# Wind-up tin fireman robot

## Who it is for
- Toy and gift shops want a classic tin toy that children play with and adults keep on a shelf.
- It must read at once as a fireman in breathing gear with a hose in hand, from front and back.

## What it does
- A child winds it, sets it down, and it moves forward by itself while its feet step in turn.
- No batteries.

## Targets
- One winding: at least 2 m and at least 25 seconds on a hard, level floor.
- Each toe visibly rises, by at least 8 mm.
- A six-year-old can wind it with two fingers: no more than 150 N mm.
- It stands on a 5 degree slope, facing any way.
- Mass: 200 g at most.
- Fully assembled, it fits a carton 110 mm wide, 80 mm deep and 200 mm high inside.

## Use and abuse
- Dry rooms, children from six years.
- Winding too far, or the wrong way, must not break it.
- It may be held still while wound, or picked up by any part.
- EN 71-1 applies.

## Volume, cost and making
- 50,000 a year.
- Factory cost: 8 euros or less, without the carton, with tooling spread over three years.
- We make small metal parts. We have no line for printing sheet, so each piece gets one colour.
- Assembly is by hand at benches, and its minutes count in the cost.

---

Sizes are in mm: x to the robot's left, y to its back, z up from the floor.

## Looking like walking without falling over

**1. Wheels carry the toy; the feet only act.** If it stood on one of two feet set side by side, its mass would at best lie over that foot's inner edge, which leaves nothing for the 5 degree slope. So two 21 mm wheels drive it, and two 13 mm rollers follow 28 mm behind. I estimate the centre of mass at 65 mm up and near y = 0. The rollers stand at y = 11.5, so it tips back at atan(11.5/65) = 10 degrees, and sideways at about the same.

**2. A crank lifts each foot, and a fixed rod guides its heel.** The crank pins sit 4 mm off the axle, half a turn apart. A second crank at the heel would keep the foot level and lift the toe only 2 × 4 = 8 mm, with no margin. With the rod in a slot of the foot, the foot also rocks through 14 degrees. The sole's toe then moves from 3.3 to 14.5 mm above the floor, a rise of 11 mm. The rod travels 8.2 mm in a slot with 9.8 mm of free length.

## Two metres from a child's fingers

**3. One ribbon spring, 0.25 × 8 × about 820 mm.** Its stiffness is 2π × 206,000 × 0.0104 / 820 = 16.4 N mm a turn. Train friction leaves about a quarter turn in it, so five turns of the key bring it to 5.25 × 16.4 = 86 N mm. Mean bending stress is 6 × 86 / (8 × 0.25²) = 1,030 MPa. I estimate the peak at 1,200 MPa against 1,440 at which it would set; this is to be tested.

The coils themselves are the winding stop: 17 turns when run down, 22 when solid. The inner end hangs on a hook with a sloping back, so it slips off if the key is forced the wrong way.

**4. Two gear pairs to the axle, 44:10 and 44:22.** They give 8.8 wheel turns for each key turn, so a winding gives 44 turns × 66 mm = 2.9 m without slip. A single pair with a 10-tooth pinion would need a wheel 44 mm across, and the leg is 42.5 mm deep inside. The axle gets about 8 N mm at full wind, while rolling needs about 0.5.

**5. A ratchet disc between arbor and main wheel.** Two spring tongues ride over the wheel's spokes while winding, with eight clicks a turn, and push on them while running.

## Making it last 25 seconds

**6. An off-balance weight is the brake.** Three more gear pairs turn it 490 times for each key turn. At 16 key rpm it makes 7,840 rpm, and its 0.78 g mm press the 3.5 mm journal on the plate with 0.53 N. With friction of 0.2 this holds 0.53 × 0.2 × 1.75 × 490 = 91 N mm at the key, about the spring's full torque. I estimate a run of 35 seconds.

With one pair fewer, the toy would run 4.5^1.5 = 9.5 times as fast and stop in about 4 seconds.

## A clockwork that is tested before it disappears

**7. Two 0.5 mm steel plates carry every shaft.** Pivots in the 0.24 mm leg skin would have half the bearing length, and nothing could run before the toy was closed. Three riveted pillars hold the plates 27.6 mm apart. Each plate has two tabs in the leg's back wall and one under its base, near the front. The winding torque of about 100 N mm reaches them as 100 / 39 = 2.6 N.

**8. The heel rod must survive a held foot.** With the crank level and forward, the axle's 8 N mm give 8 / 4 = 2 N at the crank pin. If a child holds the heel's end, leverage turns this into 13 N on the rod. At 5.4 mm from the plate, its 1.5 mm end sees 13 × 5.4 / 0.33 = 210 MPa, which cold-worked wire carries. Near the top and bottom of its turn the crank pushes harder: 15 degrees from the top, 8 / (4 × sin 15°) = 7.7 N at the pin put 33 N on the rod, or 33 × 5.4 / 0.33 = 540 MPa, which can bend it. Its ends must be thicker before release; 2 mm would give 230 MPa. Still nearer the top, this is to be tested.

## A fireman without print

**9. Painted DC01 sheet, 0.24 mm thick.** The body's two shells have about 24,500 mm² of skin, or 46 g. Sheet of 0.4 mm would add 31 g there, and the rest of the skin would take the toy past 200 g.

**10. Colour comes from separate pieces.** The black headband, grey hands and tanks, yellow caps and yellow hose do the work of print. The visor is pressed in.

**11. The body splits into front and rear halves.** Left and right halves would put a seam through the face. This seam runs up the sides, under the headband and ear caps. Each half is drawn 23.5 mm deep.

**12. Folded tabs and riveted ends, no screws.** The sheet is thinner than the 0.4 mm pitch of an M2 thread, and tabs add no parts to buy or pick up.

## How 43 kinds of piece are made

- **Shells, arms, ear caps, tank caps, soles (DC01):** blanked, drawn and trimmed, with rounded corners. The sole has pin holes at both ends, so one kind serves both feet.
- **Headband, hands, tanks, leg walls, base, feet, seam clips (DC01):** blanked, then bent or curled where needed. The leg front's hem is folded while the blank is flat. Paint follows forming and tumbling, and tabs are folded at assembly.
- **Plates, wheels, rollers, washer, key, weight and gear wheels (DC01; main wheel C45):** stamped. Each plate's pivot holes are pierced in one stroke, which fixes the gear centres.
- **Pinions (zinc):** the toy needs five, 250,000 a year. The cost aim decides for die-casting over cutting, and for one 8-tooth pinion on three shafts. Hubs have 2 degrees of draft.
- **Shafts, axle, arbor, pillars, heel rod, crank pins (C10C wire):** cold-headed. Pinions press onto short knurls, up to collars.
- **Wheel hubs:** headed brass.
- **Mainspring and ratchet disc:** spring steel.
- **Bought:** soft PVC hose, 5 mm outside and 4 mm inside, squeezed in 4.7 mm holes. It passes down through the hands and round the left hip to the lower tank. There are no cables.

## Order of assembly

1. Stake the gear wheels and the weight on their pinions, and press the pinions on their shafts. Stake the rollers on their shaft. Stake the ratchet disc and washer on the arbor, with the main wheel loose between them.
2. Stand pillars, heel rod, shafts and arbor in the left plate. Lay in the spring, rivet on the right plate, and tab on the leg's back wall. Oil and test.
3. Tab arms and hands to the front shell, and the capped tanks to the rear shell.
4. Close the shells, and fold their seam tabs over clips, headband and ear caps.
5. Fold the empty leg front's tabs through the window in the body's floor.
6. Slide in the motor from below, add the base and fold the tabs.
7. Fit hubs and wheels, with their crank pins already riveted in, and rivet the axle's ends. Opposite flats on the axle set the cranks half a turn apart.
8. Fit the feet, already closed into their soles, and pinch the pins.
9. Fit the key, spin over the stem's end, and thread the hose.

The toy is not made to be opened; a faulty motor is caught at step 2.

## Check against the brief

- **Reads as a fireman:** visor and held hose in front, two tanks behind; whether people see it at once is to be tested from both sides.
- **2 m:** 2.9 m without slip, about 2.6 m expected; to be tested.
- **25 seconds:** about 35 estimated; to be tested, since it rests on the journal's friction. Oiled steel can have 0.1, and 35 × √(0.1 / 0.2) = 25 leaves no margin; the weight must then be heavier.
- **Toe rise of 8 mm:** met, 11 mm.
- **Winding at 150 N mm or less:** met by calculation, about 100: 86 from the spring and an estimated 14 from the ratchet's tongues.
- **5 degree slope:** not met. It tips only at about 10 by estimate, but facing down it rolls off: its weight pulls with 1.44 × sin 5° × 10.5 = 1.3 N mm at the axle, and rolling needs about 0.5. A stop lever must lock both wheels and rollers while it stands, which adds pieces and bench time; whether it then holds when facing up or down the slope is to be tested. Its pivot, its catch and its hold on an axle that the full spring turns with 8 N mm have still to be worked out. The model that follows doesn't have the lever, and this holds up its release.
- **200 g:** met by estimate, 147 g, or up to about 170 g by the pieces' volumes; to be weighed.
- **Carton:** met, 94.5 wide from the key to the right crank pin, 69.7 deep, 179 high, in 110 × 80 × 200.
- **Dry rooms:** not shown for the bare steel key, wheels and rollers; their rust protection has still to be chosen.
- **Overwinding and wrong-way winding:** provided for in the spring; to be tested. A key forced the wrong way also drives the gears through the ratchet, and the load on tongues and teeth must be worked out before release.
- **Held still while wound:** not met by calculation, since the heel rod can bend; to be tested once its ends are thicker.
- **Picked up by any part:** tab strength to be tested.
- **EN 71-1:** to be tested. Cut sheet edges and the tabs folded outside at the ears and waist need the closest look. Bare 0.24 mm sheet can cut a child's fingers, so the hip's free lower edge has a 1.5 mm hem, folded up inside and clear of the rising feet. In front the hem starts 17 mm from the middle, because the leg's flanges take up the flat blank to 16.4 mm; the short edge left single beside the leg is rounded like the rest. Every other cut edge and tab end in reach, on unpainted pieces too, is rounded by tumbling in plastic chips, before any painting.
- **50,000 a year:** dies, casting and heading suit it; the tooling is not costed.
- **8 euros:** not costed. Shared pinions and soles, cast teeth and folded tabs serve it. Pieces, bench minutes and tooling over 150,000 toys have yet to be added up.

Trade-offs that I accept:
- The weight shakes the toy with about a third of its own weight.
- Until the stop lever is in, the child holds the wheels while winding.
- The key turns back during the run.
- Plain steel wheels may slip when let go.
- One colour a piece leaves out badges and stripes.

design.py (build123d, millimetres) builds the pieces and their assembly, and ends with product, the parts list, where each made piece names the folder of its shop programs. Its other words: bodies: what moves as one, the first standing still; joins: how the copies of a body hold; joints: a tree, each at 0 in the pose drawn; flexible: thin and springy; loops: pins that close a linkage; couples: gears, screws, belts and cables; rolls: how it runs on the floor; springs: their two ends; order: each copy with the way it comes from, and how far; show: about six seconds of the product at work; along: threaded on before the wire is fixed; tube: a soft hose that may be pinched shut; bends: pressed aside as the other moves; in_place: wound, tied or threaded where it sits; yearly: how many are made in a year; spec: the ratings, loads, sizes and flows of such a product; tolerances: datums, sizes and fits that matter, by piece. Part 1 of 2:

FILE: design.py
"""Wind-up tin fireman robot. x is the robot's left, y its back, z up from the floor."""
import functools
import math

from build123d import *


TIN = 0.24
TAB_W, TAB_LAP, TAB_TIP_R = 3, 2.2, 1
SLOT_PLAY = 0.15

# Body shells; heights are from the waist
WAIST = 58.5
TORSO_W, TORSO_D, TORSO_H = 65, 47, 75
TORSO_CORNER, SHOULDER_R, BELLY_R = 11.5, 11, 5
HEAD_W, HEAD_D, HEAD_CORNER = 42, 36, 6.5
CROWN, CROWN_R, BROW_R, NECK_R = 120.3, 45, 5.5, 1.5
VISOR_W, VISOR_H, VISOR_Z, VISOR_TOP_R, VISOR_CHIN_R = 30.5, 24.5, 89, 9, 2
VISOR_SLOPE, VISOR_DEPTH = 1.5, 0.7
EAR_Z, EAR_TAB, CLIP_Z = 95, 9.5, 10
SEAM_TABS = [(HEAD_W / 2, EAR_Z + EAR_TAB), (HEAD_W / 2, EAR_Z - EAR_TAB), (TORSO_W / 2, CLIP_Z)]
SEAM_SLOT = (4 * TIN + 0.1, TAB_W + 2 * SLOT_PLAY)
WAIST_WINDOW = (37, 34, 4)  # width, depth and corner of the opening in the body's floor, through which the hip tabs are folded

# Headband, ear caps and seam clips
BAND_W, BAND_END = 5.8, 82.5
EAR_R, EAR_SKIRT, EAR_H, EAR_TIP_R, EAR_DOME_R = 7.2, 1.8, 5.8, 2, 9
LUG_W, LUG_END, TRIM_LIP = 4, 13, 0.15
CLIP_W, CLIP_L = 3.4, 6.4

# Arms and hands
SHOULDER_Y, SHOULDER_Z, ARM_R, ARM_SLOPE = 3.9, 57.2, 9.3, 45
ARM_X, ARM_EDGE_R = 41, 1.5
ARM_TAB_Y, ARM_TAB_W, ARM_TAB_LAP = -7, 5, 4
ARM_FLARE = 0.4  # behind the seam the arm's rim opens by so much, to lead the rear shell in
BOSS_R, BOSS_RING_R, BOSS_RING_H, BOSS_DOME_R, BOSS_H = 7.3, 6.3, 0.5, 4.9, 1.3
FOREARM_X, FOREARM_Y, ELBOW_Y, ELBOW_R, WRIST_X = 41.5, -33.5, -14, 13, 20
FOREARM_Z, FOREARM_H = 36, 20
HANDS_W, HANDS_TAB_X, HANDS_TAB_W = 46, 17, 5

# Two tanks lie across the back
TANK_R, TANK_END_X, TANKS_Z = 5.7, 25, (47, 59.6)
TANK_LAND, TANK_CURL, TANK_TAB_X, TANK_HOSE_X = 0.5, 348, 12, 10
CAP_H, CAP_EDGE_R, CAP_PLAY = 4.5, 1.5, 0.05
CAP_BOSS_R, CAP_BOSS_H, CAP_TAB_W = 2.5, 0.6, 5
CAP_R = TANK_R + CAP_PLAY + TIN
CAP_LIP_R = CAP_R + TIN
TANK_Y = TORSO_D / 2 + CAP_LIP_R
TANK_L = 2 * (TANK_END_X - CAP_EDGE_R)

# The hose passes down through the hands and round the left hip
HOSE_D, HOSE_BORE, HOSE_Y, HOSE_TOP, HOSE_GRIP = 5, 4, -27.2, 71, 0.3
HOSE_LOOP = [(0, HOSE_Y, 22), (9, -31, 4), (27, -30, -1), (41, -8, 3), (41, 21, 5), (TANK_HOSE_X, TANK_Y, 29)]
HOSE_BENDS = (14, 16, 18, 30, 11, 14)

# Leg housing
LEG_W, LEG_FRONT, LEG_BACK, LEG_FLANGE, LEG_EDGE_R = 29.2, -23.5, 19.5, 2.2, 0.3
HIP_W, HIP_R, HIP_FRONT_Z, HIP_BACK_Z = 43.6, 7.2, 33.8, 26.2
HIP_RETURN_X, RETURN_TAB_Z, HIP_TABS_Y = 10, 30, (-10, 10)
HIP_HEM_H, HIP_HEM_X = 1.5, (17, 15)  # the hem's height, and where it ends in front, clear of the leg's flanges in the flat blank, and behind
RELIEF = 0.5
KEY_SLOT_W, KEY_SLOT_TOP, KEY_SLOT_MOUTH_R = 4, 40.7, 1
BASE_Z, BASE_LIP = 3.2, 2.5
BASE_TAB_X, TAIL_NOTCH_D = 5, 3.2
WALL_Z = BASE_Z + 2 * TIN

# Wheels, cranks and feet
WHEEL_R, WHEEL_T, WHEEL_X = 10.5, 0.8, 16.2
AXLE = (-16.5, WHEEL_R)
THROW, CRANK_ANGLE = 4, 192
HUB_D = 4.4
AXLE_D, AXLE_END_D, AXLE_FLAT, AXLE_HEAD_D = 3, 2.2, 0.7, 3.1  # the flat lies so far from the axis, on the crank's side
PIN_D, PIN_COLLAR_D, PIN_COLLAR_H, PIN_END_X, PIN_PLAY = 2.4, 3.6, 1.1, 44, 0.1
PIN_HEAD_D = 3.3
PIN_L = PIN_END_X - WHEEL_X - WHEEL_T - PIN_COLLAR_H
PINCH_W, PINCH_L, PINCH_T = 3.8, 1.6, 1.2
SOLE_L, SOLE_W, SOLE_H, SOLE_CORNER, SOLE_EDGE_R = 56, 21, 4, 1, 0.75
FOOT_X, FOOT_H, FOOT_END_R, FOOT_SIDE_R = 28.7, 15.7, 3, 0.6
SOLE_BLANK_H = SOLE_H - SOLE_EDGE_R + math.pi / 2 * (SOLE_EDGE_R - TIN / 2)
FOOT_W, FOOT_L = SOLE_W - 2 * SOLE_EDGE_R, SOLE_L - 2 * SOLE_EDGE_R
PIN_FROM_TOE, PIN_H = 13, 1.9
HEEL_ROD, ROD_D, ROD_WAIST_D, ROD_END_X = (16, 16.8), 1.5, 2.2, 22
GUIDE_H, GUIDE_L, GUIDE_FROM_END = 7.1, 11.5, 10.7

# Key
ARBOR, KEY_ANGLE = (-2.5, 36.3), 11
STEM_D, STEM_END_X, STEM_SQUARE, STEM_HEAD_D, STEM_HEAD_H = 3, 48, 2.4, 3.5, 0.7
KEY_T, KEY_SPAN, KEY_LOBE_R, KEY_LOBE_X = 1, 29, 5, 2.5
KEY_HUB_L, KEY_HUB_W, KEY_STRAP, KEY_STRAP_SPAN, KEY_SLIT = 10, 11, 3.8, 5.6, 0.3

# Clockwork: the key winds the spring, which drives the main wheel through a ratchet; the second shaft drives the axle, and the governor by three steps up
PLATE_T, PLATE_X, PLATE_TOP, PLATE_CHAMFER = 0.5, 13.8, 50.5, 10
PLATE_TABS_Z, PLATE_TAB_Y, OIL_HOLES = (10, 21), -19.5, [((-17.5, 38.5), 8), ((-2.5, 44.5), 8)]
END_PLAY, PIVOT_PLAY, SLIP, LEAD_IN = 0.15, 0.1, 0.05, 0.3
PILLAR_D, PILLAR_TENON, RIVET_D, RIVET_H = 2.5, 1.8, 2.7, 0.5
PILLARS = [(7.5, 46), (-5, 8)]

# A pinion slides over the plain wire of its shaft, and is pressed on a short knurl up to a collar. The knurl lies under its solid hub, clear of the teeth, and cuts its own grooves.
SECOND_D, SECOND_PIVOT, FAST_D, FAST_PIVOT, PIVOT_L = 2, 1.4, 1.8, 1.2, 1.2
KNURL_BITE, KNURL_L, COLLAR_STEP, COLLAR_L = 0.1, 2.4, 0.7, 0.8
BORE_BAND = (-0.04, 0.03)
MODULE, PRESSURE_ANGLE, SHIFT, BACKLASH, PINION_ADDENDUM, DEDENDUM = 0.5, 20, 0.4, 0.15, 0.9, 1.3
MAIN_TEETH, SECOND_PINION, SECOND_TEETH, AXLE_PINION, FAST_TEETH, FAST_PINION = 44, 10, 44, 22, 36, 8
GEAR_T, FAST_T, MAIN_X, STAGE = 0.8, 0.6, -3.8, 3.9
PINION_L, SECOND_OVERHANG, OVERHANG, SHROUD, AXLE_SHROUD_L, PINION_DRAFT = 3, 0.7, 1.2, 0.15, 1, 2
CORE_R, CORE_W = 3.5, 1.4
SPIGOT_SQUARE, SPIGOT_D, SPIGOT_HEAD_D, STAKE_H = 3.6, 4.4, 4.8, 0.4  # each wheel is staked on a square spigot of its pinion
CROSSINGS, SECOND_CROSSING, FAST_CROSSING = 4, (6.2, 5.5), (4.9, 4)  # pitch radius and diameter of the wheels' lightening holes
THIRD_BEARING, FOURTH_BEARING, GOVERNOR_BEARING = -32, 76, 66
WEIGHT_R, WEIGHT_HUB_R, GOVERNOR_JOURNAL, GOVERNOR_COLLAR = 6.6, 3.4, 3.5, 4.4  # the large journal beside the weight is the brake
TAIL, ROLLER_T, ROLLER_X, ROLLER_CROSSING = (11.5, 6.5), 0.6, 9, (3.8, 2.8)
TAIL_D, TAIL_SEAT, TAIL_SHANK, TAIL_PIVOT = 3.2, 2.5, 2.2, 1.7

# Arbor and ratchet: the ratchet spring is a disc, whose back is the mainspring's side wall; its two tongues drop into the main wheel, and the washer backs their tips
ARBOR_D, SEAT_D, JOURNAL_D = 3.6, 6.4, 4.4
ARBOR_SQUARE, ARBOR_SQUARE_D, THRUST_D = 5, 6.2, 5.2
CLICK_T, CLICK_R, CLICK_GAP, CLICK_SLOT = 0.25, 12.1, 1.2, 0.5
CLICK_IN, CLICK_W, CLICK_L, CLICK_ANGLE = 4.8, 2, 7.5, 14
WINDOWS, WINDOW_IN_R, WINDOW_OUT_R, WINDOW_CORNER, SPOKE_W = 8, 4.4, 7.9, 0.35, 1.25
WASHER_D, WASHER_T, WASHER_SEAT, WASHER_HEAD_D = 15, 0.8, 3.9, 4.6

# Mainspring: a hole in its inner end hangs on the arbor's hook, and its outer end is a closed eye round a pillar
SPRING_T, SPRING_W, SPRING_X, SPRING_HOLE_D, SPRING_START = 0.25, 8, -13.5, 2.5, 50
SPRING_HALF_TURNS, SPRING_STEP, SPRING_TAIL, SPRING_EYE = 34, 0.265, 5.5, 320
SPRING_PRELOAD = 90  # degrees by which the train's friction leaves the ribbon wound when the toy has run down
HOOK_ANGLE, HOOK_NOSE, HOOK_H, HOOK_W = 110, 16, 0.45, 1.7
GUARD_R, GUARD_W, GUARD_H, GUARD_ANGLES = 12.6, 3, 5, (218, 288, 342)


def polar(centre, radius, angle):
    return centre[0] + radius * math.cos(math.radians(angle)), centre[1] + radius * math.sin(math.radians(angle))


def bearing(a, b):
    return math.degrees(math.atan2(b[1] - a[1], b[0] - a[0]))


def centres(wheel, pinion):
    """Backlash and root clearance let a pair run from 0.15 under this distance to 0.15 over it."""
    return MODULE * (wheel + pinion) / 2


def in_mesh(driver, driver_teeth, driver_angle, follower, follower_teeth):
    """The angle at which the follower has a gap for the driver's tooth."""
    line = bearing(driver, follower)
    return line + 180 + 180 / follower_teeth - (driver_angle - line) * driver_teeth / follower_teeth


FIRST_SPAN, SECOND_SPAN, TRAIN_SPAN = centres(MAIN_TEETH, SECOND_PINION), centres(SECOND_TEETH, AXLE_PINION), math.dist(ARBOR, AXLE)
SECOND = polar(ARBOR, FIRST_SPAN, bearing(ARBOR, AXLE) + math.degrees(math.acos((FIRST_SPAN**2 + TRAIN_SPAN**2 - SECOND_SPAN**2) / (2 * FIRST_SPAN * TRAIN_SPAN))))
THIRD = polar(SECOND, centres(SECOND_TEETH, FAST_PINION), THIRD_BEARING)
FOURTH = polar(THIRD, centres(FAST_TEETH, FAST_PINION), FOURTH_BEARING)
GOVERNOR = polar(FOURTH, centres(FAST_TEETH, FAST_PINION), GOVERNOR_BEARING)
ARBOR_ANGLE = KEY_ANGLE + 45
SECOND_X, THIRD_X, FOURTH_X, WEIGHT_X = (MAIN_X + stage * STAGE for stage in (1, 2, 3, 4))
AXLE_PINION_X = SECOND_X - OVERHANG + PINION_L + AXLE_SHROUD_L
CLICK_X = MAIN_X - CLICK_GAP - CLICK_T
JOURNAL_X = MAIN_X - PIVOT_PLAY
WASHER_X = MAIN_X + GEAR_T + PIVOT_PLAY
SHOULDER_X = PLATE_X - END_PLAY
ARBOR_END_X = -SHOULDER_X - PIVOT_L - LEAD_IN
HUB_L = WHEEL_X - PLATE_X - PLATE_T - 2 * END_PLAY
PINCH_X = FOOT_X + SOLE_W / 2 + 2 * END_PLAY
KEY_X = STEM_END_X - KEY_HUB_L / 2
CRANKS = {1: polar(AXLE, THROW, CRANK_ANGLE), -1: polar(AXLE, THROW, CRANK_ANGLE + 180)}
PIN_Y = PIN_FROM_TOE - SOLE_L / 2


def spring_arcs():
    """Centre, radius, start angle and sweep of each arc of the ribbon's middle line: the half turns from the arbor outward and, after a straight tail, the eye."""
    point, arcs = polar((0, 0), (SEAT_D + SPRING_T) / 2, SPRING_START), []
    for k in range(SPRING_HALF_TURNS):
        radius, start = (SEAT_D + SPRING_T) / 2 + k * SPRING_STEP, SPRING_START + k * 180
        arcs.append((polar(point, -radius, start), radius, start, 180))
        point = polar(point, -2 * radius, start)
    eye = (PILLAR_D + SLIP + SPRING_T) / 2
    return [*arcs, (polar(polar(point, SPRING_TAIL, start - 90), -eye, start), eye, start, -SPRING_EYE)]


EYE = spring_arcs()[-1][0]
ANCHOR = polar(ARBOR, math.hypot(*EYE), bearing((0, 0), EYE) + ARBOR_ANGLE)


def foot_tilt(side):
    """How far the foot is turned about its crank pin when the heel rod lies in its slot."""
    return bearing(CRANKS[side], HEEL_ROD) - math.degrees(math.asin(GUIDE_H / math.dist(CRANKS[side], HEEL_ROD)))


# Features that several pieces share


def tongue(width, length, t):
    """The rounded end of a tab: from the YZ plane along +X, lying on XY."""
    with BuildPart() as end:
        with BuildSketch() as outline:
            Rectangle(length, width, align=(Align.MIN, Align.CENTER))
            fillet(outline.vertices().group_by(Axis.X)[-1], TAB_TIP_R)
        extrude(amount=t)
    return end.part


def knee(width, t, bend, angle=90):
    """A bend that leaves XY along +Z, with its inner face on YZ, and turns toward +X."""
    with BuildPart() as piece:
        with BuildSketch():
            Rectangle(t, width, align=(Align.MAX, Align.CENTER))
        revolve(axis=Axis((bend, 0, 0), (0, 1, 0)), revolution_arc=angle)
    return piece.part


def tab(folded, rise=TIN, width=TAB_W, t=TIN, bend=TIN, lap=TAB_LAP):
    """A tab that leaves its piece along +Z with its inner face on YZ. Past the slot, at z = rise, it is folded toward +X."""
    with BuildPart() as piece:
        if not folded:
            add(Rot(0, -90, 0) * tongue(width, rise - bend + math.pi / 2 * (bend + t / 2) + lap, t))
        else:
            if rise > bend:
                Box(t, width, rise - bend, align=(Align.MAX, Align.CENTER, Align.MIN))
            add(Pos(0, 0, rise - bend) * knee(width, t, bend))
            add(Pos(bend, 0, rise) * tongue(width, lap, t))
    return piece.part


def slot_for(root, width=TAB_W, t=TIN, bend=TIN):
    """The opening, on the plane of a tab's root, that lets the tab and its fold through."""
    with BuildSketch() as opening:
        with Locations((bend, 0)):
            Rectangle(t + bend + 0.1, width + 2 * SLOT_PLAY, align=(Align.MAX, Align.CENTER))
    return root * opening.face()


def hem(folded):
    """A seam tab: it leaves the shell's rim along +Z, turns out through a lug and is folded back over it."""
    with BuildPart() as piece:
        add(knee(TAB_W, TIN, TIN, 180 if folded else 90))
        if folded:
            add(Pos(2 * TIN, 0, 0) * Rot(0, 90, 0) * tongue(TAB_W, TAB_LAP, TIN))
        else:
            add(Pos(TIN, 0, TIN) * tongue(TAB_W, TAB_LAP + math.pi / 2 * 1.5 * TIN, TIN))
    return piece.part


def root(origin, way, fold):
    """Where a tab starts: it leaves along way and is folded toward fold."""
    return Plane(origin=origin, z_dir=way, x_dir=fold).location


def seam_tab_roots(side):
    return [root((s * x, side * 2 * TIN, z), (0, -side, 0), (s, 0, 0)) for x, z in SEAM_TABS for s in (1, -1)]


def arm_tab_roots(side):
    along = Vector(0, math.cos(math.radians(ARM_SLOPE)), math.sin(math.radians(ARM_SLOPE)))
    across = Vector(0, -along.Z, along.Y)
    roots = []
    for edge in (1, -1):
        wall = Vector(side * TORSO_W / 2, SHOULDER_Y, SHOULDER_Z) + across * edge * (ARM_R - TIN)
        roots.append(root(wall + along * ((ARM_TAB_Y - wall.Y) / along.Y), (-side, 0, 0), across * -edge))
    return roots


def hands_tab_roots():
    return [root((side * HANDS_TAB_X, -TORSO_D / 2, FOREARM_Z + up * FOREARM_H / 2), (0, 1, 0), (0, 0, -up)) for side in (1, -1) for up in (1, -1)]


def hip_tab_roots(y, z):
    return [root((side * (HIP_W / 2 - TIN), y, z), (0, 0, 1), (-side, 0, 0)) for side in (1, -1)]


def tank_tab_roots():
    return [root((-TANK_R - TIN, -TANK_LAND - 2 * TIN, side * TANK_TAB_X), (-1, 0, 0), (0, -1, 0)) for side in (1, -1)]


def cap_tab_root():
    return root((-CAP_LIP_R, 0, 0), (-1, 0, 0), (0, 0, -1))


def base_tab_roots(y, inward):
    return [root((side * BASE_TAB_X, y + inward * TIN, WALL_Z), (0, 0, -1), (0, inward, 0)) for side in (1, -1)]


def return_tab_roots():
    return [root((side * HIP_RETURN_X, LEG_BACK, RETURN_TAB_Z), (-side, 0, 0), (0, -1, 0)) for side in (1, -1)]


def plate_tab_roots(side):
    return [root((side * PLATE_X, LEG_BACK - TIN, z), (0, 1, 0), (-side, 0, 0)) for z in PLATE_TABS_Z]


def plate_base_root(side):
    return root((side * PLATE_X, PLATE_TAB_Y, WALL_Z), (0, 0, -1), (-side, 0, 0))


def on_shaft(at, x, angle=0, side=1):
    """The place of a piece whose Z lies across the robot at (y, z), pointing to that side."""
    return Location((x, *at)) * Rot(angle, 0, 0) * Plane(origin=(0, 0, 0), x_dir=(0, 1, 0), z_dir=(side, 0, 0)).location


def cap_places():
    return [on_shaft((TANK_Y, z), side * (TANK_END_X - CAP_H), side=side) for z in TANKS_Z for side in (1, -1)]


# Body


@functools.cache
def body_form(inset):
    """Hood and torso as one solid, inset from the outer skin."""
    with BuildPart() as hood:
        with BuildSketch(Plane.XY.offset(TORSO_H - SHOULDER_R)):
            RectangleRounded(HEAD_W - 2 * inset, HEAD_D - 2 * inset, HEAD_CORNER - inset)
        extrude(amount=CROWN)
        with Locations((0, 0, CROWN - CROWN_R)):
            dome = Sphere(CROWN_R - inset, rotation=(90, 0, -90), mode=Mode.PRIVATE)
        with Locations((0, 0, EAR_Z)):
            lower = Box(TORSO_W, TORSO_W, TORSO_H, align=(Align.CENTER, Align.CENTER, Align.MAX), mode=Mode.PRIVATE)
        add(dome + lower, mode=Mode.INTERSECT)
        fillet(hood.faces().filter_by(GeomType.SPHERE).edges(), BROW_R - inset)
    with BuildPart() as form:
        with BuildSketch(Plane.XY.offset(inset)):
            RectangleRounded(TORSO_W - 2 * inset, TORSO_D - 2 * inset, TORSO_CORNER - inset)
        extrude(amount=TORSO_H - 2 * inset)
        fillet(form.faces().sort_by(Axis.Z)[-1].edges(), SHOULDER_R - inset)
        fillet(form.faces().sort_by(Axis.Z)[0].edges(), BELLY_R - inset)
        torso = form.part
        add(hood.part)
        fillet(new_edges(torso, hood.part, combined=form.part), NECK_R + inset)
    return form.part


def visor_dent(inset):
    with BuildPart() as dent:
        for depth in (-VISOR_DEPTH, VISOR_DEPTH):
            less = VISOR_SLOPE * depth / VISOR_DEPTH
            with BuildSketch(Plane.XZ.offset(HEAD_D / 2 - inset - depth)) as pane:
                with Locations((0, VISOR_Z)):
                    Rectangle(VISOR_W - 2 * less, VISOR_H - 2 * less)
                fillet(pane.vertices().group_by(Axis.Y)[-1], VISOR_TOP_R - less)
                fillet(pane.vertices().group_by(Axis.Y)[0], VISOR_CHIN_R - less)
        loft(ruled=True)
    return dent.part


@functools.cache
def half_form(inset, side):
    """The front (side -1) or rear (side 1) half of the body, solid."""
    with BuildPart() as half:
        add(body_form(inset))
        split(bisect_by=Plane.XZ, keep=Keep.TOP if side < 0 else Keep.BOTTOM)
        if side < 0:
            add(visor_dent(inset), mode=Mode.SUBTRACT)
    return half.part


def shell_slots(side):
    """The openings that are pierced in a shell, each as a face on its skin."""
    with BuildSketch() as window:
        RectangleRounded(*WAIST_WINDOW)
    floor = [window.face(), *map(slot_for, hip_tab_roots(HIP_TABS_Y[side > 0], 0))]
    if side < 0:
        return [*floor, *(slot_for(r, ARM_TAB_W) for r in (*arm_tab_roots(1), *arm_tab_roots(-1))), *(slot_for(r, HANDS_TAB_W) for r in hands_tab_roots())]
    tanks = [slot_for(on_shaft((TANK_Y, z), 0) * r) for z in TANKS_Z for r in tank_tab_roots()]
    return [*floor, *tanks, *(slot_for(place * cap_tab_root(), CAP_TAB_W) for place in cap_places())]


@functools.cache
def drawn_shell(side, folded):
    with BuildPart() as shell:
        add(half_form(0, side))
        add(half_form(TIN, side), mode=Mode.SUBTRACT)
        with Locations(*seam_tab_roots(side)):
            Box(1, TAB_W, 1, align=(Align.CENTER, Align.CENTER, Align.MIN), mode=Mode.SUBTRACT)
            add(hem(folded))
    return shell.part


def body_shell(side, folded):
    with BuildPart() as shell:
        add(drawn_shell(side, folded))
        for slot in shell_slots(side):
            extrude(slot, amount=1, both=True, mode=Mode.SUBTRACT)
    return shell.part


def make_front_shell(folded=True):
    return body_shell(-1, folded)


def make_rear_shell(folded=True):
    return body_shell(1, folded)


def band_section(grow, end):
    """The hood's outline on the seam, grown outward, down to the height end."""
    middle = (0, CROWN - CROWN_R)
    x = HEAD_W / 2 - BROW_R
    angle = math.degrees(math.acos(x / (CROWN_R - BROW_R)))
    brow = polar(middle, CROWN_R - BROW_R, angle)
    with BuildSketch() as section:
        with BuildLine():
            crown = CenterArc(middle, CROWN_R + grow, 90, angle - 90)
            corner = CenterArc(brow, BROW_R + grow, angle, -angle)
            Polyline(corner @ 1, (HEAD_W / 2 + grow, end), (0, end), crown @ 0)
        make_face()
        mirror(about=Plane.YZ)
    return section.sketch


def make_headband():
    with BuildPart() as band:
        with BuildSketch(Plane.XZ):
            add(band_section(TIN, BAND_END))
            add(band_section(0, BAND_END), mode=Mode.SUBTRACT)
        extrude(amount=BAND_W / 2, both=True)
        with BuildSketch(Plane.YZ):
            with Locations((0, EAR_Z + EAR_TAB), (0, EAR_Z - EAR_TAB)):
                Rectangle(*SEAM_SLOT)
        extrude(amount=HEAD_W, both=True, mode=Mode.SUBTRACT)
    return band.part


def spun(line):
    with BuildPart() as cup:
        with BuildSketch(Plane.XZ):
            make_face(line.offset_2d(TIN, side=Side.RIGHT).edges())
        revolve(axis=Axis.Z)
    return cup.part


def ear_dish(flange):
    with BuildLine() as skin:
        Line((0, EAR_H), (EAR_TIP_R, EAR_H))
        RadiusArc((EAR_TIP_R, EAR_H), (EAR_R, EAR_SKIRT), EAR_DOME_R)
        Polyline((EAR_R, EAR_SKIRT), (EAR_R, TIN), (flange, TIN))
        for corner, radius in (((EAR_TIP_R, EAR_H), 1.2), ((EAR_R, EAR_SKIRT), 1.2), ((EAR_R, TIN), TIN)):
            fillet(skin.vertices().sort_by_distance(corner)[0], radius)
    return spun(skin.wire())


def ear_outline():
    with BuildSketch() as outline:
        Circle(EAR_R + TRIM_LIP)
        SlotOverall(2 * LUG_END, LUG_W, rotation=90)
    return outline.sketch


def make_ear_cap():
    with BuildPart() as cap:
        add(ear_dish(LUG_END + 1))
        with BuildSketch():
            add(ear_outline())
            with Locations((0, EAR_TAB), (0, -EAR_TAB)):
                Rectangle(*SEAM_SLOT, mode=Mode.SUBTRACT)
        extrude(amount=EAR_H + 1, both=True, mode=Mode.INTERSECT)
    return cap.part


def make_seam_clip():
    with BuildPart() as clip:
        with BuildSketch():
            SlotOverall(CLIP_L, CLIP_W, rotation=90)
            Rectangle(*SEAM_SLOT, mode=Mode.SUBTRACT)
        extrude(amount=2 * TIN)
    return clip.part


# Arms


@functools.cache
def arm_form(inset, inner_x):
    """The left arm as a solid, inset from its skin, that runs in to inner_x."""
    elbow_z = FOREARM_Z - FOREARM_H / 2 + ARM_R + TIN
    elbow = (SHOULDER_Y - (SHOULDER_Z - elbow_z) / math.tan(math.radians(ARM_SLOPE)), elbow_z)
    middle = ((SHOULDER_Y + elbow[0]) / 2, (SHOULDER_Z + elbow[1]) / 2)
    with BuildPart() as upper:
        with BuildSketch(Plane.YZ.offset(inner_x)):
            SlotCenterPoint(middle, elbow, 2 * (ARM_R - inset))
        extrude(amount=ARM_X - inset - inner_x)
        fillet(upper.faces().sort_by(Axis.X)[-1].edges(), ARM_EDGE_R - inset)
        split(bisect_by=Plane.XZ.offset(-FOREARM_Y - ELBOW_R + 1.5), keep=Keep.BOTTOM)
        with BuildSketch(Plane(origin=(ARM_X - inset, SHOULDER_Y, SHOULDER_Z))):
            with BuildLine():
                crown = TangentArc((BOSS_H, 0), (BOSS_RING_H, BOSS_DOME_R), tangent=(0, 1))
                Polyline(crown @ 1, (BOSS_RING_H, BOSS_RING_R), (0, BOSS_R), (0, 0), crown @ 0)
            make_face()
        revolve(axis=Axis((0, SHOULDER_Y, SHOULDER_Z), (1, 0, 0)))
    with BuildPart() as form:
        with BuildSketch(Plane.XY.offset(FOREARM_Z)) as plan:
            with Locations((inner_x, FOREARM_Y + inset)):
                Rectangle(FOREARM_X - inset - inner_x, ELBOW_Y - FOREARM_Y - 2 * inset, align=Align.MIN)
            fillet(plan.vertices().group_by(Axis.X)[-1].sort_by(Axis.Y)[0], ELBOW_R - inset)
            fillet(plan.vertices().group_by(Axis.X)[-1].sort_by(Axis.Y)[-1], 2 * ARM_EDGE_R - inset)
        extrude(amount=FOREARM_H / 2 - inset, both=True)
        fillet(form.faces().filter_by(Axis.Z).edges().filter_by(lambda e: e.center().X > inner_x + 1), ARM_EDGE_R - inset)
        add(upper.part)
    return form.part


def make_left_arm(folded=True):
    with BuildPart() as arm:
        add(arm_form(0, WRIST_X))
        add(arm_form(TIN, WRIST_X), mode=Mode.SUBTRACT)
        with BuildSketch():
            RectangleRounded(TORSO_W, TORSO_D, TORSO_CORNER)
            back = SHOULDER_Y + ARM_R + 1
            Polygon((0, 0), (TORSO_W / 2, 0), (TORSO_W / 2 + ARM_FLARE, back), (0, back), align=None)
        extrude(amount=TORSO_H, mode=Mode.SUBTRACT)
        with Locations(*arm_tab_roots(1)):
            add(tab(folded, width=ARM_TAB_W, lap=ARM_TAB_LAP))
    return arm.part


def make_right_arm(folded=True):
    with BuildPart() as arm:
        add(make_left_arm(folded))
        mirror(about=Plane.YZ, mode=Mode.REPLACE)
    return arm.part


def make_hands(folded=True):
    with BuildPart() as hands:
        with BuildSketch(Plane.YZ):
            with Locations((0, FOREARM_Z)):
                RectangleRounded(2 * (TIN - FOREARM_Y), FOREARM_H + 2 * TIN, ARM_EDGE_R + TIN)
                RectangleRounded(-2 * FOREARM_Y, FOREARM_H, ARM_EDGE_R, mode=Mode.SUBTRACT)
        extrude(amount=HANDS_W / 2, both=True)
        split(bisect_by=Plane.XZ.offset(TORSO_D / 2))
        with BuildSketch():
            with Locations((0, HOSE_Y)):
                Circle((HOSE_D - HOSE_GRIP) / 2)
        extrude(amount=TORSO_H, mode=Mode.SUBTRACT)
        with Locations(*hands_tab_roots()):
            add(tab(folded, width=HANDS_TAB_W))
    return hands.part


# Tanks and hose


def cap_dish(flange):
    top = CAP_H + CAP_BOSS_H
    with BuildLine() as skin:
        FilletPolyline((0, top), (CAP_BOSS_R, top), (CAP_BOSS_R + 2 * CAP_BOSS_H, CAP_H), (CAP_R, CAP_H), (CAP_R, TIN), (flange, TIN), radius=(1, 1, CAP_EDGE_R, TIN))
    return spun(skin.wire())


def make_tank_cap(folded=True):
    """A tab on its lip is folded inside the rear shell, so that the cap is captive and saddles the tank's end."""
    with BuildPart() as cap:
        add(cap_dish(CAP_LIP_R + 2))
        with BuildSketch():
            Circle(CAP_LIP_R + 0.02)
            with Locations((-CAP_LIP_R, 0)):
                Rectangle(CAP_LIP_R, CAP_TAB_W, align=(Align.MIN, Align.CENTER))
            with Locations((-CAP_LIP_R, 0)):
                Rectangle(1, CAP_TAB_W, align=(Align.MAX, Align.CENTER), mode=Mode.SUBTRACT)
        extrude(amount=2 * CAP_H, both=True, mode=Mode.INTERSECT)
        with Locations(cap_tab_root()):
            add(tab(folded, width=CAP_TAB_W))
    return cap.part


def make_tank(folded=True):
    """Along Z, with its seam toward the rear shell at -X."""
    with BuildPart() as tank:
        with BuildSketch(Plane.XZ):
            with Locations((-TANK_R, 0)):
                Rectangle(TIN, TANK_L, align=(Align.MIN, Align.CENTER))
        revolve(axis=Axis((0, 0, 0), (0, 0, -1)), revolution_arc=TANK_CURL)
        with Locations((-TANK_R, 0, 0)):
            Box(TIN, TANK_LAND, TANK_L, align=(Align.MIN, Align.MAX, Align.CENTER))
        hole = (HOSE_D - HOSE_GRIP) / 2
        for depth in (TANK_R / 2, TANK_R + 1):  # the hose's hole, punched flat, closes a little toward the inside
            with BuildSketch(Plane.XZ.offset(depth)):
                with Locations((0, TANK_HOSE_X)):
                    Ellipse(hole * depth / math.sqrt((TANK_R - TIN)**2 - hole**2), hole)
        loft(mode=Mode.SUBTRACT)
        with Locations(*(root((-TANK_R, -TANK_LAND, side * TANK_TAB_X), (0, -1, 0), (-1, 0, 0)) for side in (1, -1))):
            add(knee(TAB_W, TIN, TIN))
        with Locations(*tank_tab_roots()):
            add(tab(folded, rise=CAP_LIP_R - TANK_R))
    return tank.part


def make_hose():
    with BuildPart() as hose:
        with BuildLine() as run:
            FilletPolyline((0, HOSE_Y, HOSE_TOP), *HOSE_LOOP, (TANK_HOSE_X, TANK_Y, TANKS_Z[0]), radius=HOSE_BENDS)
        with BuildSketch(Plane.XY.offset(HOSE_TOP)):
            with Locations((0, HOSE_Y)):
                Circle(HOSE_D / 2)
                Circle(HOSE_BORE / 2, mode=Mode.SUBTRACT)
        sweep(path=run.line)
    return hose.part


# Leg housing


def leg_channel(y, inward, top):
    """A wall at y with a narrow flange along each side, which grips the motor's plates."""
    with BuildPart() as channel:
        with BuildSketch(Plane.XY.offset(WALL_Z)):
            with Locations((0, y + inward * LEG_W / 2)):
                RectangleRounded(LEG_W, LEG_W, LEG_EDGE_R + TIN)
                RectangleRounded(LEG_W - 2 * TIN, LEG_W - 2 * TIN, LEG_EDGE_R, mode=Mode.SUBTRACT)
            with Locations((0, y)):
                Rectangle(2 * LEG_W, 2 * LEG_FLANGE, mode=Mode.INTERSECT)
        extrude(amount=top - WALL_Z)
    return channel.part


def hip_hem():
    """The hem's inner layer. It lies flat inside the hip's wings and no lower than their edge, clear of the feet; the fold's small round is not drawn."""
    rear = LEG_BACK + TIN
    edge = [(LEG_FRONT, HIP_FRONT_Z), (LEG_FRONT + HIP_R, HIP_FRONT_Z), (rear - HIP_R, HIP_BACK_Z), (rear, HIP_BACK_Z)]
    with BuildPart() as layer:
        with BuildSketch(Plane.XY.offset(HIP_BACK_Z)):
            with Locations((0, (LEG_FRONT + rear) / 2)):
                RectangleRounded(HIP_W - 2 * TIN, rear - LEG_FRONT - 2 * TIN, HIP_R - TIN)
                RectangleRounded(HIP_W - 4 * TIN, rear - LEG_FRONT - 4 * TIN, HIP_R - 2 * TIN, mode=Mode.SUBTRACT)
        extrude(amount=WAIST - HIP_BACK_Z)
        with BuildSketch(Plane.YZ):
            Polygon(*edge, *((y, z + HIP_HEM_H) for y, z in edge[::-1]), align=None)
        extrude(amount=HIP_W, both=True, mode=Mode.INTERSECT)
        for end, half in zip(HIP_HEM_X, (Align.MAX, Align.MIN)):
            Box(2 * end, HIP_W, 2 * WAIST, align=(Align.CENTER, half, Align.CENTER), mode=Mode.SUBTRACT)
    return layer.part


def make_leg_front(folded=True):
    rear = LEG_BACK + TIN
    with BuildPart() as legs:
        with BuildSketch(Plane.XY.offset(HIP_BACK_Z)):
            with Locations((0, (LEG_FRONT + rear) / 2)):
                RectangleRounded(HIP_W, rear - LEG_FRONT, HIP_R)
                RectangleRounded(HIP_W - 2 * TIN, rear - LEG_FRONT - 2 * TIN, HIP_R - TIN, mode=Mode.SUBTRACT)
            with Locations((0, rear)):
                Rectangle(2 * HIP_RETURN_X, 2, mode=Mode.SUBTRACT)
        extrude(amount=WAIST - HIP_BACK_Z)
        with BuildSketch(Plane.YZ) as below:  # the wings' edges slope, to clear the rising toes
            Polygon((LEG_FRONT - 1, HIP_FRONT_Z), (LEG_FRONT - 1, HIP_BACK_Z), (rear - HIP_R, HIP_BACK_Z), (LEG_FRONT + HIP_R, HIP_FRONT_Z), align=None)
        extrude(amount=HIP_W, both=True, mode=Mode.SUBTRACT)
        add(hip_hem())
        with BuildSketch(Plane.YZ) as slot:
            add(below.sketch_local)
            with Locations((ARBOR[0], KEY_SLOT_TOP - HIP_BACK_Z / 2)):
                SlotOverall(HIP_BACK_Z, KEY_SLOT_W, rotation=90)
            fillet(slot.vertices().filter_by(lambda v: abs(v.X - ARBOR[0]) < KEY_SLOT_W and HIP_BACK_Z + 1 < v.Y < HIP_FRONT_Z), KEY_SLOT_MOUTH_R)
        extrude(amount=HIP_W, mode=Mode.SUBTRACT)
        add(leg_channel(LEG_FRONT, 1, HIP_FRONT_Z - RELIEF))
        with Locations((0, LEG_FRONT, HIP_FRONT_Z)):
            Box(LEG_W - 2 * (LEG_EDGE_R + 2 * TIN), TIN, RELIEF, align=(Align.CENTER, Align.MIN, Align.MAX))
        with Locations(*(r for y in HIP_TABS_Y for r in hip_tab_roots(y, WAIST)), *return_tab_roots()):
            add(tab(folded))
        with Locations(*base_tab_roots(LEG_FRONT, 1)):
            add(tab(folded, rise=WALL_Z - BASE_Z))
    return legs.part


def make_leg_back(folded=True):
    with BuildPart() as back:
        with Locations((0, LEG_BACK, WALL_Z)):
            Box(LEG_W, TIN, WAIST - WALL_Z, align=(Align.CENTER, Align.MAX, Align.MIN))
        with Locations(*plate_tab_roots(1), *plate_tab_roots(-1)):
            with Locations((TIN, 0, 0)):
                Box(TAB_W, TAB_W + 2 * SLOT_PLAY, 1, align=(Align.MAX, Align.CENTER, Align.CENTER), mode=Mode.SUBTRACT)
        with Locations(*return_tab_roots()):
            Box(1, TAB_W + 2 * SLOT_PLAY, TAB_W, align=(Align.CENTER, Align.CENTER, Align.MIN), mode=Mode.SUBTRACT)
        with Locations(*base_tab_roots(LEG_BACK, -1)):
            add(tab(folded, rise=WALL_Z - BASE_Z))
    return back.part


def make_base():
    depth, middle = LEG_BACK - LEG_FRONT, (LEG_BACK + LEG_FRONT) / 2
    with BuildPart() as base:
        for plane, at, width, length in ((Plane.XZ.offset(-middle), 0, LEG_W, depth - 4 * TIN), (Plane.YZ, middle, depth, LEG_W - 4 * TIN)):
            with BuildSketch(plane):
                with Locations((at, BASE_Z + BASE_LIP)):
                    RectangleRounded(width + 2 * TIN, 2 * BASE_LIP, 2 * TIN)
                    RectangleRounded(width, 2 * (BASE_LIP - TIN), TIN, mode=Mode.SUBTRACT)
                split(bisect_by=Plane.XZ.offset(-BASE_Z - BASE_LIP))
            extrude(amount=length / 2, both=True)
        for r in (*base_tab_roots(LEG_FRONT, 1), *base_tab_roots(LEG_BACK, -1)):
            extrude(slot_for(r), amount=1, mode=Mode.SUBTRACT)
        for side in (1, -1):  # slots for the motor's front tabs run right through the side bends
            extrude(slot_for(plate_base_root(side), t=PLATE_T + 2 * TIN), amount=1, mode=Mode.SUBTRACT)
        with BuildSketch(Plane.YZ):  # the side lips are notched under the tail shaft's ends
            with Locations(TAIL):
                Circle(TAIL_NOTCH_D / 2)
        extrude(amount=LEG_W, both=True, mode=Mode.SUBTRACT)
        with BuildSketch(Plane.XY.offset(BASE_Z)):
            with Locations(*((side * ROLLER_X, TAIL[0]) for side in (1, -1))):
                SlotOverall(2 * TAIL[1], ROLLER_T + 1.2, rotation=90)
        extrude(amount=TIN, mode=Mode.SUBTRACT)
    return base.part


# Feet and wheels


def sole_form(inset, top):
    with BuildPart() as form:
        with BuildSketch(Plane.XY.offset(inset)):
            RectangleRounded(SOLE_W - 2 * inset, SOLE_L - 2 * inset, SOLE_CORNER - inset)
        extrude(amount=top - inset)
        fillet(form.faces().sort_by(Axis.Z)[0].edges(), SOLE_EDGE_R - inset)
    return form.part


def make_sole(closed=True):
    with BuildPart() as sole:
        for inset, mode in ((0, Mode.ADD), (TIN, Mode.SUBTRACT)):
            form = sole_form(inset, SOLE_H - inset if closed else SOLE_BLANK_H)
            add(form.fillet(SOLE_EDGE_R - inset, form.faces().sort_by(Axis.Z)[-1].edges()) if closed else form, mode=mode)
        with BuildSketch(Plane.XY.offset(SOLE_H)):  # the rim is closed in over the foot's flared walls
            RectangleRounded(FOOT_W, FOOT_L, SOLE_CORNER - SOLE_EDGE_R)
        extrude(amount=-1, mode=Mode.SUBTRACT)
        with BuildSketch(Plane.YZ):  # holes at both ends, so that one sole serves left and right
            with Locations((PIN_Y, PIN_H), (-PIN_Y, PIN_H)):
                Circle((PIN_D + PIN_PLAY) / 2)
        extrude(amount=SOLE_W, both=True, mode=Mode.SUBTRACT)
    return sole.part


def make_left_foot():
    roof, wall_x, rim = FOOT_L - 2 * FOOT_END_R, (FOOT_W - TIN) / 2, SOLE_H - 2 * TIN
    flare_x = wall_x + SOLE_EDGE_R - TIN
    with BuildPart() as foot:
        with BuildSketch(Plane.XZ):
            with BuildLine():
                half = [(flare_x, SOLE_EDGE_R), (wall_x, rim), (wall_x, FOOT_H - TIN / 2)]
                FilletPolyline(*half, *((-x, z) for x, z in half[::-1]), radius=FOOT_SIDE_R - TIN / 2)
            trace(line_width=TIN)
        extrude(amount=FOOT_L, both=True)
        with BuildSketch(Plane.YZ) as side:  # the side walls run on to the rounded toe and heel
            Rectangle(FOOT_L - 3 * TIN, FOOT_H - FOOT_SIDE_R, align=(Align.CENTER, Align.MIN))
            fillet(side.vertices().group_by(Axis.Y)[-1], FOOT_END_R - FOOT_SIDE_R)
            Rectangle(roof - 2 * RELIEF, 3 * FOOT_H)
        extrude(amount=SOLE_W, both=True, mode=Mode.INTERSECT)
        with BuildSketch(Plane.XY.offset(FOOT_H)):
            Rectangle(FOOT_W - 2 * FOOT_SIDE_R, roof)
        extrude(amount=-TIN)
        with BuildSketch(Plane.YZ):
            with Locations((0, TIN)):
                RectangleRounded(FOOT_L, 2 * (FOOT_H - TIN), FOOT_END_R)
                RectangleRounded(FOOT_L - 2 * TIN, 2 * (FOOT_H - 2 * TIN), FOOT_END_R - TIN, mode=Mode.SUBTRACT)
                Rectangle(roof, 3 * FOOT_H, mode=Mode.SUBTRACT)
            split(bisect_by=Plane.XZ.offset(-TIN), keep=Keep.BOTTOM)
        extrude(amount=FOOT_W / 2 - 1.5 * TIN, both=True)
        with BuildSketch(Plane.YZ):
            with Locations((PIN_Y, 0)):
                SlotCenterToCenter(2 * PIN_H, PIN_D + 4 * PIN_PLAY, rotation=90)
        extrude(amount=SOLE_W, both=True, mode=Mode.SUBTRACT)
        with BuildSketch(Plane.YZ):  # slot for the heel rod in the inner wall
            with Locations((SOLE_L / 2 - GUIDE_FROM_END, PIN_H + GUIDE_H)):
                SlotOverall(GUIDE_L, ROD_D + 0.2)
        extrude(amount=-SOLE_W, mode=Mode.SUBTRACT)
    return foot.part


def make_right_foot():
    with BuildPart() as foot:
        add(make_left_foot())
        mirror(about=Plane.YZ, mode=Mode.REPLACE)
    return foot.part


def axle_end(play=0):
    """The section of the axle's end, with its flat toward +X."""
    with BuildSketch() as section:
        Circle((AXLE_END_D + play) / 2)
        split(bisect_by=Plane.YZ.offset(AXLE_FLAT + play / 2), keep=Keep.BOTTOM)
    return section.sketch


def make_wheel():
    with BuildPart() as wheel:
        with BuildSketch():
            Circle(WHEEL_R)
            add(axle_end(SLIP), mode=Mode.SUBTRACT)
            with Locations((THROW, 0)):
                Circle(PIN_D / 2, mode=Mode.SUBTRACT)
        extrude(amount=WHEEL_T)
    return wheel.part


def turned(steps, start):
    """A round piece along Z from start: (diameter, length) of each step."""
    with BuildPart() as piece:
        for diameter, length in steps:
            with Locations((0, 0, start)):
                Cylinder(diameter / 2, length, align=(Align.CENTER, Align.CENTER, Align.MIN))
            start += length
    return piece.part


def ends(piece):
    return piece.edges().group_by(Axis.Z)[0] + piece.edges().group_by(Axis.Z)[-1]


def make_wheel_hub():
    """It is clamped between the axle's shoulder and the wheel, holds the wheel square, and sets its gap to the motor plate."""
    with BuildPart() as hub:
        add(turned([(HUB_D, HUB_L)], -HUB_L))
        Hole((AXLE_END_D + SLIP) / 2)
    return hub.part


def stake_length(shank, head, height, core=0):
    """The length of shank that is upset into a head."""
    return height * (head**2 - core**2) / (shank**2 - core**2)


def make_crank_pin(closed=True):
    with BuildPart() as pin:
        tail = (PIN_HEAD_D, RIVET_H) if closed else (PIN_D, stake_length(PIN_D, PIN_HEAD_D, RIVET_H))
        add(turned([tail, (PIN_D, WHEEL_T), (PIN_COLLAR_D, PIN_COLLAR_H), (PIN_D, PIN_L)], -tail[1]))
        chamfer(pin.edges().sort_by(Axis.Z)[-1], LEAD_IN)
        if closed:
            with BuildSketch(Plane.XY.offset(PINCH_X - WHEEL_X)):
                Circle(PIN_D)
            extrude(amount=PINCH_L, mode=Mode.SUBTRACT)
            with BuildSketch(Plane.XY.offset(PINCH_X - WHEEL_X)):
                SlotOverall(PINCH_W, PINCH_T, rotation=90)
            extrude(amount=PINCH_L)
    return pin.part


def make_heel_rod():
    with BuildPart() as rod:
        out = ROD_END_X - SHOULDER_X
        add(turned([(ROD_D, out), (ROD_WAIST_D, 2 * SHOULDER_X), (ROD_D, out)], -ROD_END_X))
        chamfer(ends(rod), LEAD_IN)
    return rod.part


# Clockwork

PLATE_HOLES = [
    *((at, pivot + PIVOT_PLAY) for at, pivot in ((ARBOR, STEM_D), (AXLE, AXLE_D), (HEEL_ROD, ROD_D), (SECOND, SECOND_PIVOT), (THIRD, FAST_PIVOT), (FOURTH, FAST_PIVOT), (TAIL, TAIL_PIVOT))),
    *((at, PILLAR_TENON + SLIP) for at in (ANCHOR, *PILLARS)),
    *OIL_HOLES,
]


def motor_plate(side, governor_pivot, folded):
    front, rear, bottom = LEG_FRONT + TIN + LEG_EDGE_R, LEG_BACK - TIN, WALL_Z
    with BuildPart() as plate:
        with BuildSketch(Plane.YZ.offset(side * PLATE_X)) as outline:
            with Locations((front, bottom)):
                Rectangle(rear - front, PLATE_TOP - bottom, align=Align.MIN)
            chamfer(outline.vertices().group_by(Axis.Y)[-1], PLATE_CHAMFER)
            fillet(outline.vertices(), 0.8)
            for at, diameter in (*PLATE_HOLES, (GOVERNOR, governor_pivot + PIVOT_PLAY)):
                with Locations(at):
                    Circle(diameter / 2, mode=Mode.SUBTRACT)
        extrude(amount=side * PLATE_T)
        with Locations(*plate_tab_roots(side)):
            add(tab(folded, t=PLATE_T))
        with Locations(plate_base_root(side)):  # folded under the base, it holds the motor's front down
            add(tab(folded, rise=WALL_Z - BASE_Z, t=PLATE_T))
    return plate.part


def make_left_plate(folded=True):
    return motor_plate(1, GOVERNOR_JOURNAL, folded)

def make_right_plate(folded=True):
    bend = 0.4
    guards = [root((-PLATE_X, *polar(ARBOR, GUARD_R + PLATE_T + bend, a)), (0, *polar((0, 0), -1, a)), (1, 0, 0)) for a in GUARD_ANGLES]
    with BuildPart() as plate:
        add(motor_plate(-1, FAST_PIVOT, folded))
        for guard in guards:  # lugs that keep the opening spring off the shafts
            with Locations(guard * Pos(0, 0, -RELIEF)):
                Box(3 * PLATE_T, GUARD_W + 2.4 * PLATE_T, GUARD_H + 2.2, align=(Align.CENTER, Align.CENTER, Align.MIN), mode=Mode.SUBTRACT)
                Box(PLATE_T, GUARD_W, RELIEF, align=(Align.MAX, Align.CENTER, Align.MIN))
            with Locations(guard):
                add(tab(True, rise=bend, width=GUARD_W, t=PLATE_T, bend=bend, lap=GUARD_H))
    return plate.part


def make_pillar(closed=True):
    with BuildPart() as pillar:
        tail = (RIVET_D, RIVET_H) if closed else (PILLAR_TENON, stake_length(PILLAR_TENON, RIVET_D, RIVET_H))
        add(turned([tail, (PILLAR_TENON, PLATE_T), (PILLAR_D, 2 * PLATE_X), (PILLAR_TENON, PLATE_T), tail], -PLATE_X - PLATE_T - tail[1]))
        if not closed:
            chamfer(ends(pillar), LEAD_IN)
    return pillar.part


def knurled(wire):
    return wire + SLIP + KNURL_BITE


def shaft_steps(wire, pivot, stop):
    """Pivot, plain wire, knurl, the collar at x = stop, plain wire and pivot."""
    return [(pivot, PIVOT_L), (wire, SHOULDER_X + stop - KNURL_L), (knurled(wire), KNURL_L), (wire + 2 * COLLAR_STEP, COLLAR_L), (wire, SHOULDER_X - stop - COLLAR_L), (pivot, PIVOT_L)]


SECOND_STEPS = shaft_steps(SECOND_D, SECOND_PIVOT, SECOND_X + GEAR_T + STAKE_H)
THIRD_STEPS, FOURTH_STEPS, GOVERNOR_STEPS = (shaft_steps(FAST_D, FAST_PIVOT, x + FAST_T + STAKE_H) for x in (THIRD_X, FOURTH_X, WEIGHT_X))
GOVERNOR_STEPS[3:] = [(GOVERNOR_COLLAR, SHOULDER_X - WEIGHT_X - FAST_T - STAKE_H), (GOVERNOR_JOURNAL, PIVOT_L)]


def gear_shaft(steps):
    with BuildPart() as shaft:
        add(turned(steps, -SHOULDER_X - PIVOT_L))
        chamfer(ends(shaft), LEAD_IN)
    return shaft.part


def make_second_shaft():
    return gear_shaft(SECOND_STEPS)


def make_third_shaft():
    return gear_shaft(THIRD_STEPS)


def make_fourth_shaft():
    return gear_shaft(FOURTH_STEPS)


def make_governor_shaft():
    return gear_shaft(GOVERNOR_STEPS)


def tail_steps(closed):
    """Each roller is staked against a shoulder."""
    head = (TAIL_D, STAKE_H) if closed else (TAIL_SEAT, stake_length(TAIL_SEAT, TAIL_D, STAKE_H, TAIL_SHANK))
    end = [head, (TAIL_SHANK, SHOULDER_X - ROLLER_X - ROLLER_T / 2 - head[1]), (TAIL_PIVOT, PIVOT_L)]
    end[:1] = [(TAIL_SEAT, ROLLER_T), head] if closed else [(TAIL_SEAT, ROLLER_T + head[1])]
    return [*end[::-1], (TAIL_D, 2 * ROLLER_X - ROLLER_T), *end]


def make_tail_shaft(closed=True):
    return gear_shaft(tail_steps(closed))


AXLE_TAIL = RIVET_H * math.pi * AXLE_HEAD_D**2 / 4 / axle_end().area + 0.05


def axle_steps(tail):
    """Both ends, with the tail that is riveted, and between them journal, knurl, collar and journal."""
    shoulder, end = WHEEL_X - HUB_L, (AXLE_END_D, HUB_L + WHEEL_T + tail)
    knurl = (knurled(AXLE_D), KNURL_L), (AXLE_D + 2 * COLLAR_STEP, COLLAR_L)
    return [end, (AXLE_D, shoulder + AXLE_PINION_X - KNURL_L), *knurl, (AXLE_D, shoulder - AXLE_PINION_X - COLLAR_L), end]


def make_axle(closed=True):
    """The flats lie on opposite sides, and set the cranks half a turn apart. Each end is riveted over its wheel."""
    tail = 0 if closed else AXLE_TAIL
    with BuildPart() as axle:
        add(turned(axle_steps(tail), -WHEEL_X - WHEEL_T - tail))
        if not closed:
            chamfer(ends(axle), LEAD_IN)
        for side in (1, -1):
            with Locations(Rot(0, 90 - 90 * side, 0)):
                with Locations((AXLE_FLAT, 0, WHEEL_X - HUB_L)):
                    Box(AXLE_D, AXLE_D, WHEEL_X, align=(Align.MIN, Align.CENTER, Align.MIN), mode=Mode.SUBTRACT)
                if closed:
                    add(turned([(AXLE_HEAD_D, RIVET_H)], WHEEL_X + WHEEL_T))
    return axle.part


def toothed(teeth, shift, thinner, addendum=1):
    """The outline of an involute gear with a tooth on +X."""
    pressure = math.radians(PRESSURE_ANGLE)
    pitch = MODULE * teeth / 2
    base, tip, bottom = pitch * math.cos(pressure), pitch + MODULE * (addendum + shift), pitch - MODULE * (DEDENDUM - shift)
    thickness = MODULE * (math.pi / 2 + 2 * shift * math.tan(pressure)) - thinner

    def half_angle(radius):
        roll = math.acos(min(base / radius, 1))
        return math.degrees(thickness / (2 * pitch) + math.tan(pressure) - pressure - math.tan(roll) + roll)

    start = max(base, bottom)
    flank = [start, (start + tip) / 2, tip]
    with BuildLine() as tooth:
        for hand in (1, -1):
            ThreePointArc(*(polar((0, 0), r, hand * half_angle(r)) for r in flank))
            if start > bottom:
                Line(*(polar((0, 0), r, hand * half_angle(r)) for r in (bottom, start)))
        Line(*(polar((0, 0), tip, hand * half_angle(tip)) for hand in (1, -1)))
        Line(polar((0, 0), bottom, half_angle(bottom)), polar((0, 0), bottom, 360 / teeth - half_angle(bottom)))
    return Face(Wire([edge.rotate(Axis.Z, 360 * k / teeth) for k in range(teeth) for edge in tooth.edges()]))


def squared(flats, diameter, play=0):
    """A square whose corners are cut off by a circle."""
    with BuildSketch() as section:
        Rectangle(flats + play, flats + play)
        Circle((diameter + play) / 2, mode=Mode.INTERSECT)
    return section.sketch


def hub_radius(teeth):
    return MODULE * (teeth / 2 + PINION_ADDENDUM + SHIFT) + SHROUD


def pinion(teeth, wire, hub_l, wheel_t=0, closed=True):
    """Along Z: the teeth, the hub that shrouds them and ends on XY, and the spigot for a wheel."""
    bore, spigot = wire + SLIP, squared(SPIGOT_SQUARE, SPIGOT_D)
    tail = stake_length(2 * math.sqrt(spigot.area / math.pi), SPIGOT_HEAD_D, STAKE_H, bore)
    outline = Pos(0, 0, -hub_l) * toothed(teeth, SHIFT, 0, PINION_ADDENDUM)
    with BuildPart() as gear:
        extrude(outline, amount=PINION_L, dir=(0, 0, -1))
        with BuildSketch(Plane.XY.offset(-hub_l)):
            Circle(hub_radius(teeth))
        extrude(amount=hub_l, taper=PINION_DRAFT)
        if wheel_t:
            extrude(spigot, amount=wheel_t + (0 if closed else tail))
            if closed:
                add(turned([(SPIGOT_HEAD_D, STAKE_H)], wheel_t))
        with Locations(gear.faces().sort_by(Axis.Z)[-1].center()):
            CounterSinkHole(bore / 2, bore / 2 + LEAD_IN, counter_sink_angle=90)
    return gear.part


def gear_wheel(teeth, t, crossing):
    outline = toothed(teeth, -SHIFT, BACKLASH)
    with BuildPart() as gear:
        extrude(outline, amount=t, dir=(0, 0, 1))
        extrude(squared(SPIGOT_SQUARE, SPIGOT_D, SLIP), amount=t, mode=Mode.SUBTRACT)
        with PolarLocations(crossing[0], CROSSINGS):
            Hole(crossing[1] / 2)
    return gear.part


SECOND_HUB_L, FAST_HUB_L = (STAGE + overhang - PINION_L for overhang in (SECOND_OVERHANG, OVERHANG))


def make_second_pinion(closed=True):
    return pinion(SECOND_PINION, SECOND_D, SECOND_HUB_L, GEAR_T, closed)


def make_axle_pinion():
    """It is cored out between hub and rim."""
    with BuildPart() as gear:
        add(pinion(AXLE_PINION, AXLE_D, AXLE_SHROUD_L))
        with BuildSketch(Plane.XZ):
            with Locations((CORE_R, -AXLE_SHROUD_L - PINION_L)):
                Trapezoid(CORE_W, PINION_L, 90 - PINION_DRAFT, align=(Align.CENTER, Align.MIN))
        revolve(axis=Axis.Z, mode=Mode.SUBTRACT)
    return gear.part


def make_fast_pinion(closed=True):
    return pinion(FAST_PINION, FAST_D, FAST_HUB_L, FAST_T, closed)


def make_second_wheel():
    return gear_wheel(SECOND_TEETH, GEAR_T, SECOND_CROSSING)


def make_fast_wheel():
    return gear_wheel(FAST_TEETH, FAST_T, FAST_CROSSING)


def make_main_wheel():
    outline = toothed(MAIN_TEETH, -SHIFT, BACKLASH)
    with BuildPart() as gear:
        extrude(outline, amount=GEAR_T, dir=(0, 0, 1))
        Hole((JOURNAL_D + PIVOT_PLAY) / 2)
        with BuildSketch() as windows:  # the tongues sweep inside the windows' arcs: they drive on a spoke's radial edge, and ride up over its other edge
            Circle(WINDOW_OUT_R)
            Circle(WINDOW_IN_R, mode=Mode.SUBTRACT)
            with PolarLocations(0, WINDOWS):
                Rectangle(WINDOW_OUT_R + 1, SPOKE_W, align=Align.MIN, mode=Mode.SUBTRACT)
            fillet(windows.vertices(), WINDOW_CORNER)
        extrude(amount=GEAR_T, mode=Mode.SUBTRACT)
    return gear.part


def make_ratchet_spring():
    bend, stub, tip = 4 * CLICK_T, 0.6, -0.05
    with BuildPart() as click:
        with BuildSketch():
            Circle(CLICK_R)
            add(squared(ARBOR_SQUARE, ARBOR_SQUARE_D, SLIP), mode=Mode.SUBTRACT)
            with PolarLocations(0, 2):
                with Locations((CLICK_IN + CLICK_W / 2, -CLICK_L - stub)):
                    RectangleRounded(CLICK_W + 2 * CLICK_SLOT, CLICK_L + stub + 1.5 * CLICK_SLOT, CLICK_T, align=(Align.CENTER, Align.MIN), mode=Mode.SUBTRACT)
                    Rectangle(CLICK_W, stub, align=(Align.CENTER, Align.MIN))
        extrude(amount=CLICK_T)
        with BuildPart(mode=Mode.PRIVATE) as finger:
            with BuildSketch(Plane.YZ.offset(CLICK_IN)):
                with BuildLine():
                    knee = JernArc((-CLICK_L, CLICK_T / 2), (1, 0), bend + CLICK_T / 2, CLICK_ANGLE)
                    PolarLine(knee @ 1, tip - (knee @ 1).X, CLICK_ANGLE, length_mode=LengthMode.HORIZONTAL)
                trace(line_width=CLICK_T)
            extrude(amount=CLICK_W, dir=(1, 0, 0))
        with PolarLocations(0, 2):
            add(finger.part)
    return click.part


def make_ratchet_washer():
    with BuildPart() as washer:
        with BuildSketch():
            Circle(WASHER_D / 2)
            Circle((WASHER_SEAT + SLIP) / 2, mode=Mode.SUBTRACT)
        extrude(amount=WASHER_T)
    return washer.part


STEM_TAIL = STEM_HEAD_H * math.pi * STEM_HEAD_D**2 / 4 / STEM_SQUARE**2


def arbor_steps(closed):
    """Pivot, spring seat, the ratchet spring's seat, journal, the washer's seat, body and stem."""
    staked = WASHER_T + (0 if closed else stake_length(WASHER_SEAT, WASHER_HEAD_D, STAKE_H, ARBOR_D))
    return [
        (STEM_D, -SHOULDER_X - ARBOR_END_X),
        (SEAT_D, CLICK_X + SHOULDER_X),
        (THRUST_D if closed else ARBOR_SQUARE_D, JOURNAL_X - CLICK_X),
        (JOURNAL_D, WASHER_X - JOURNAL_X),
        (WASHER_SEAT, staked),
        (ARBOR_D, SHOULDER_X - WASHER_X - staked),
        (STEM_D, STEM_END_X - SHOULDER_X + (0 if closed else STEM_TAIL)),
    ]
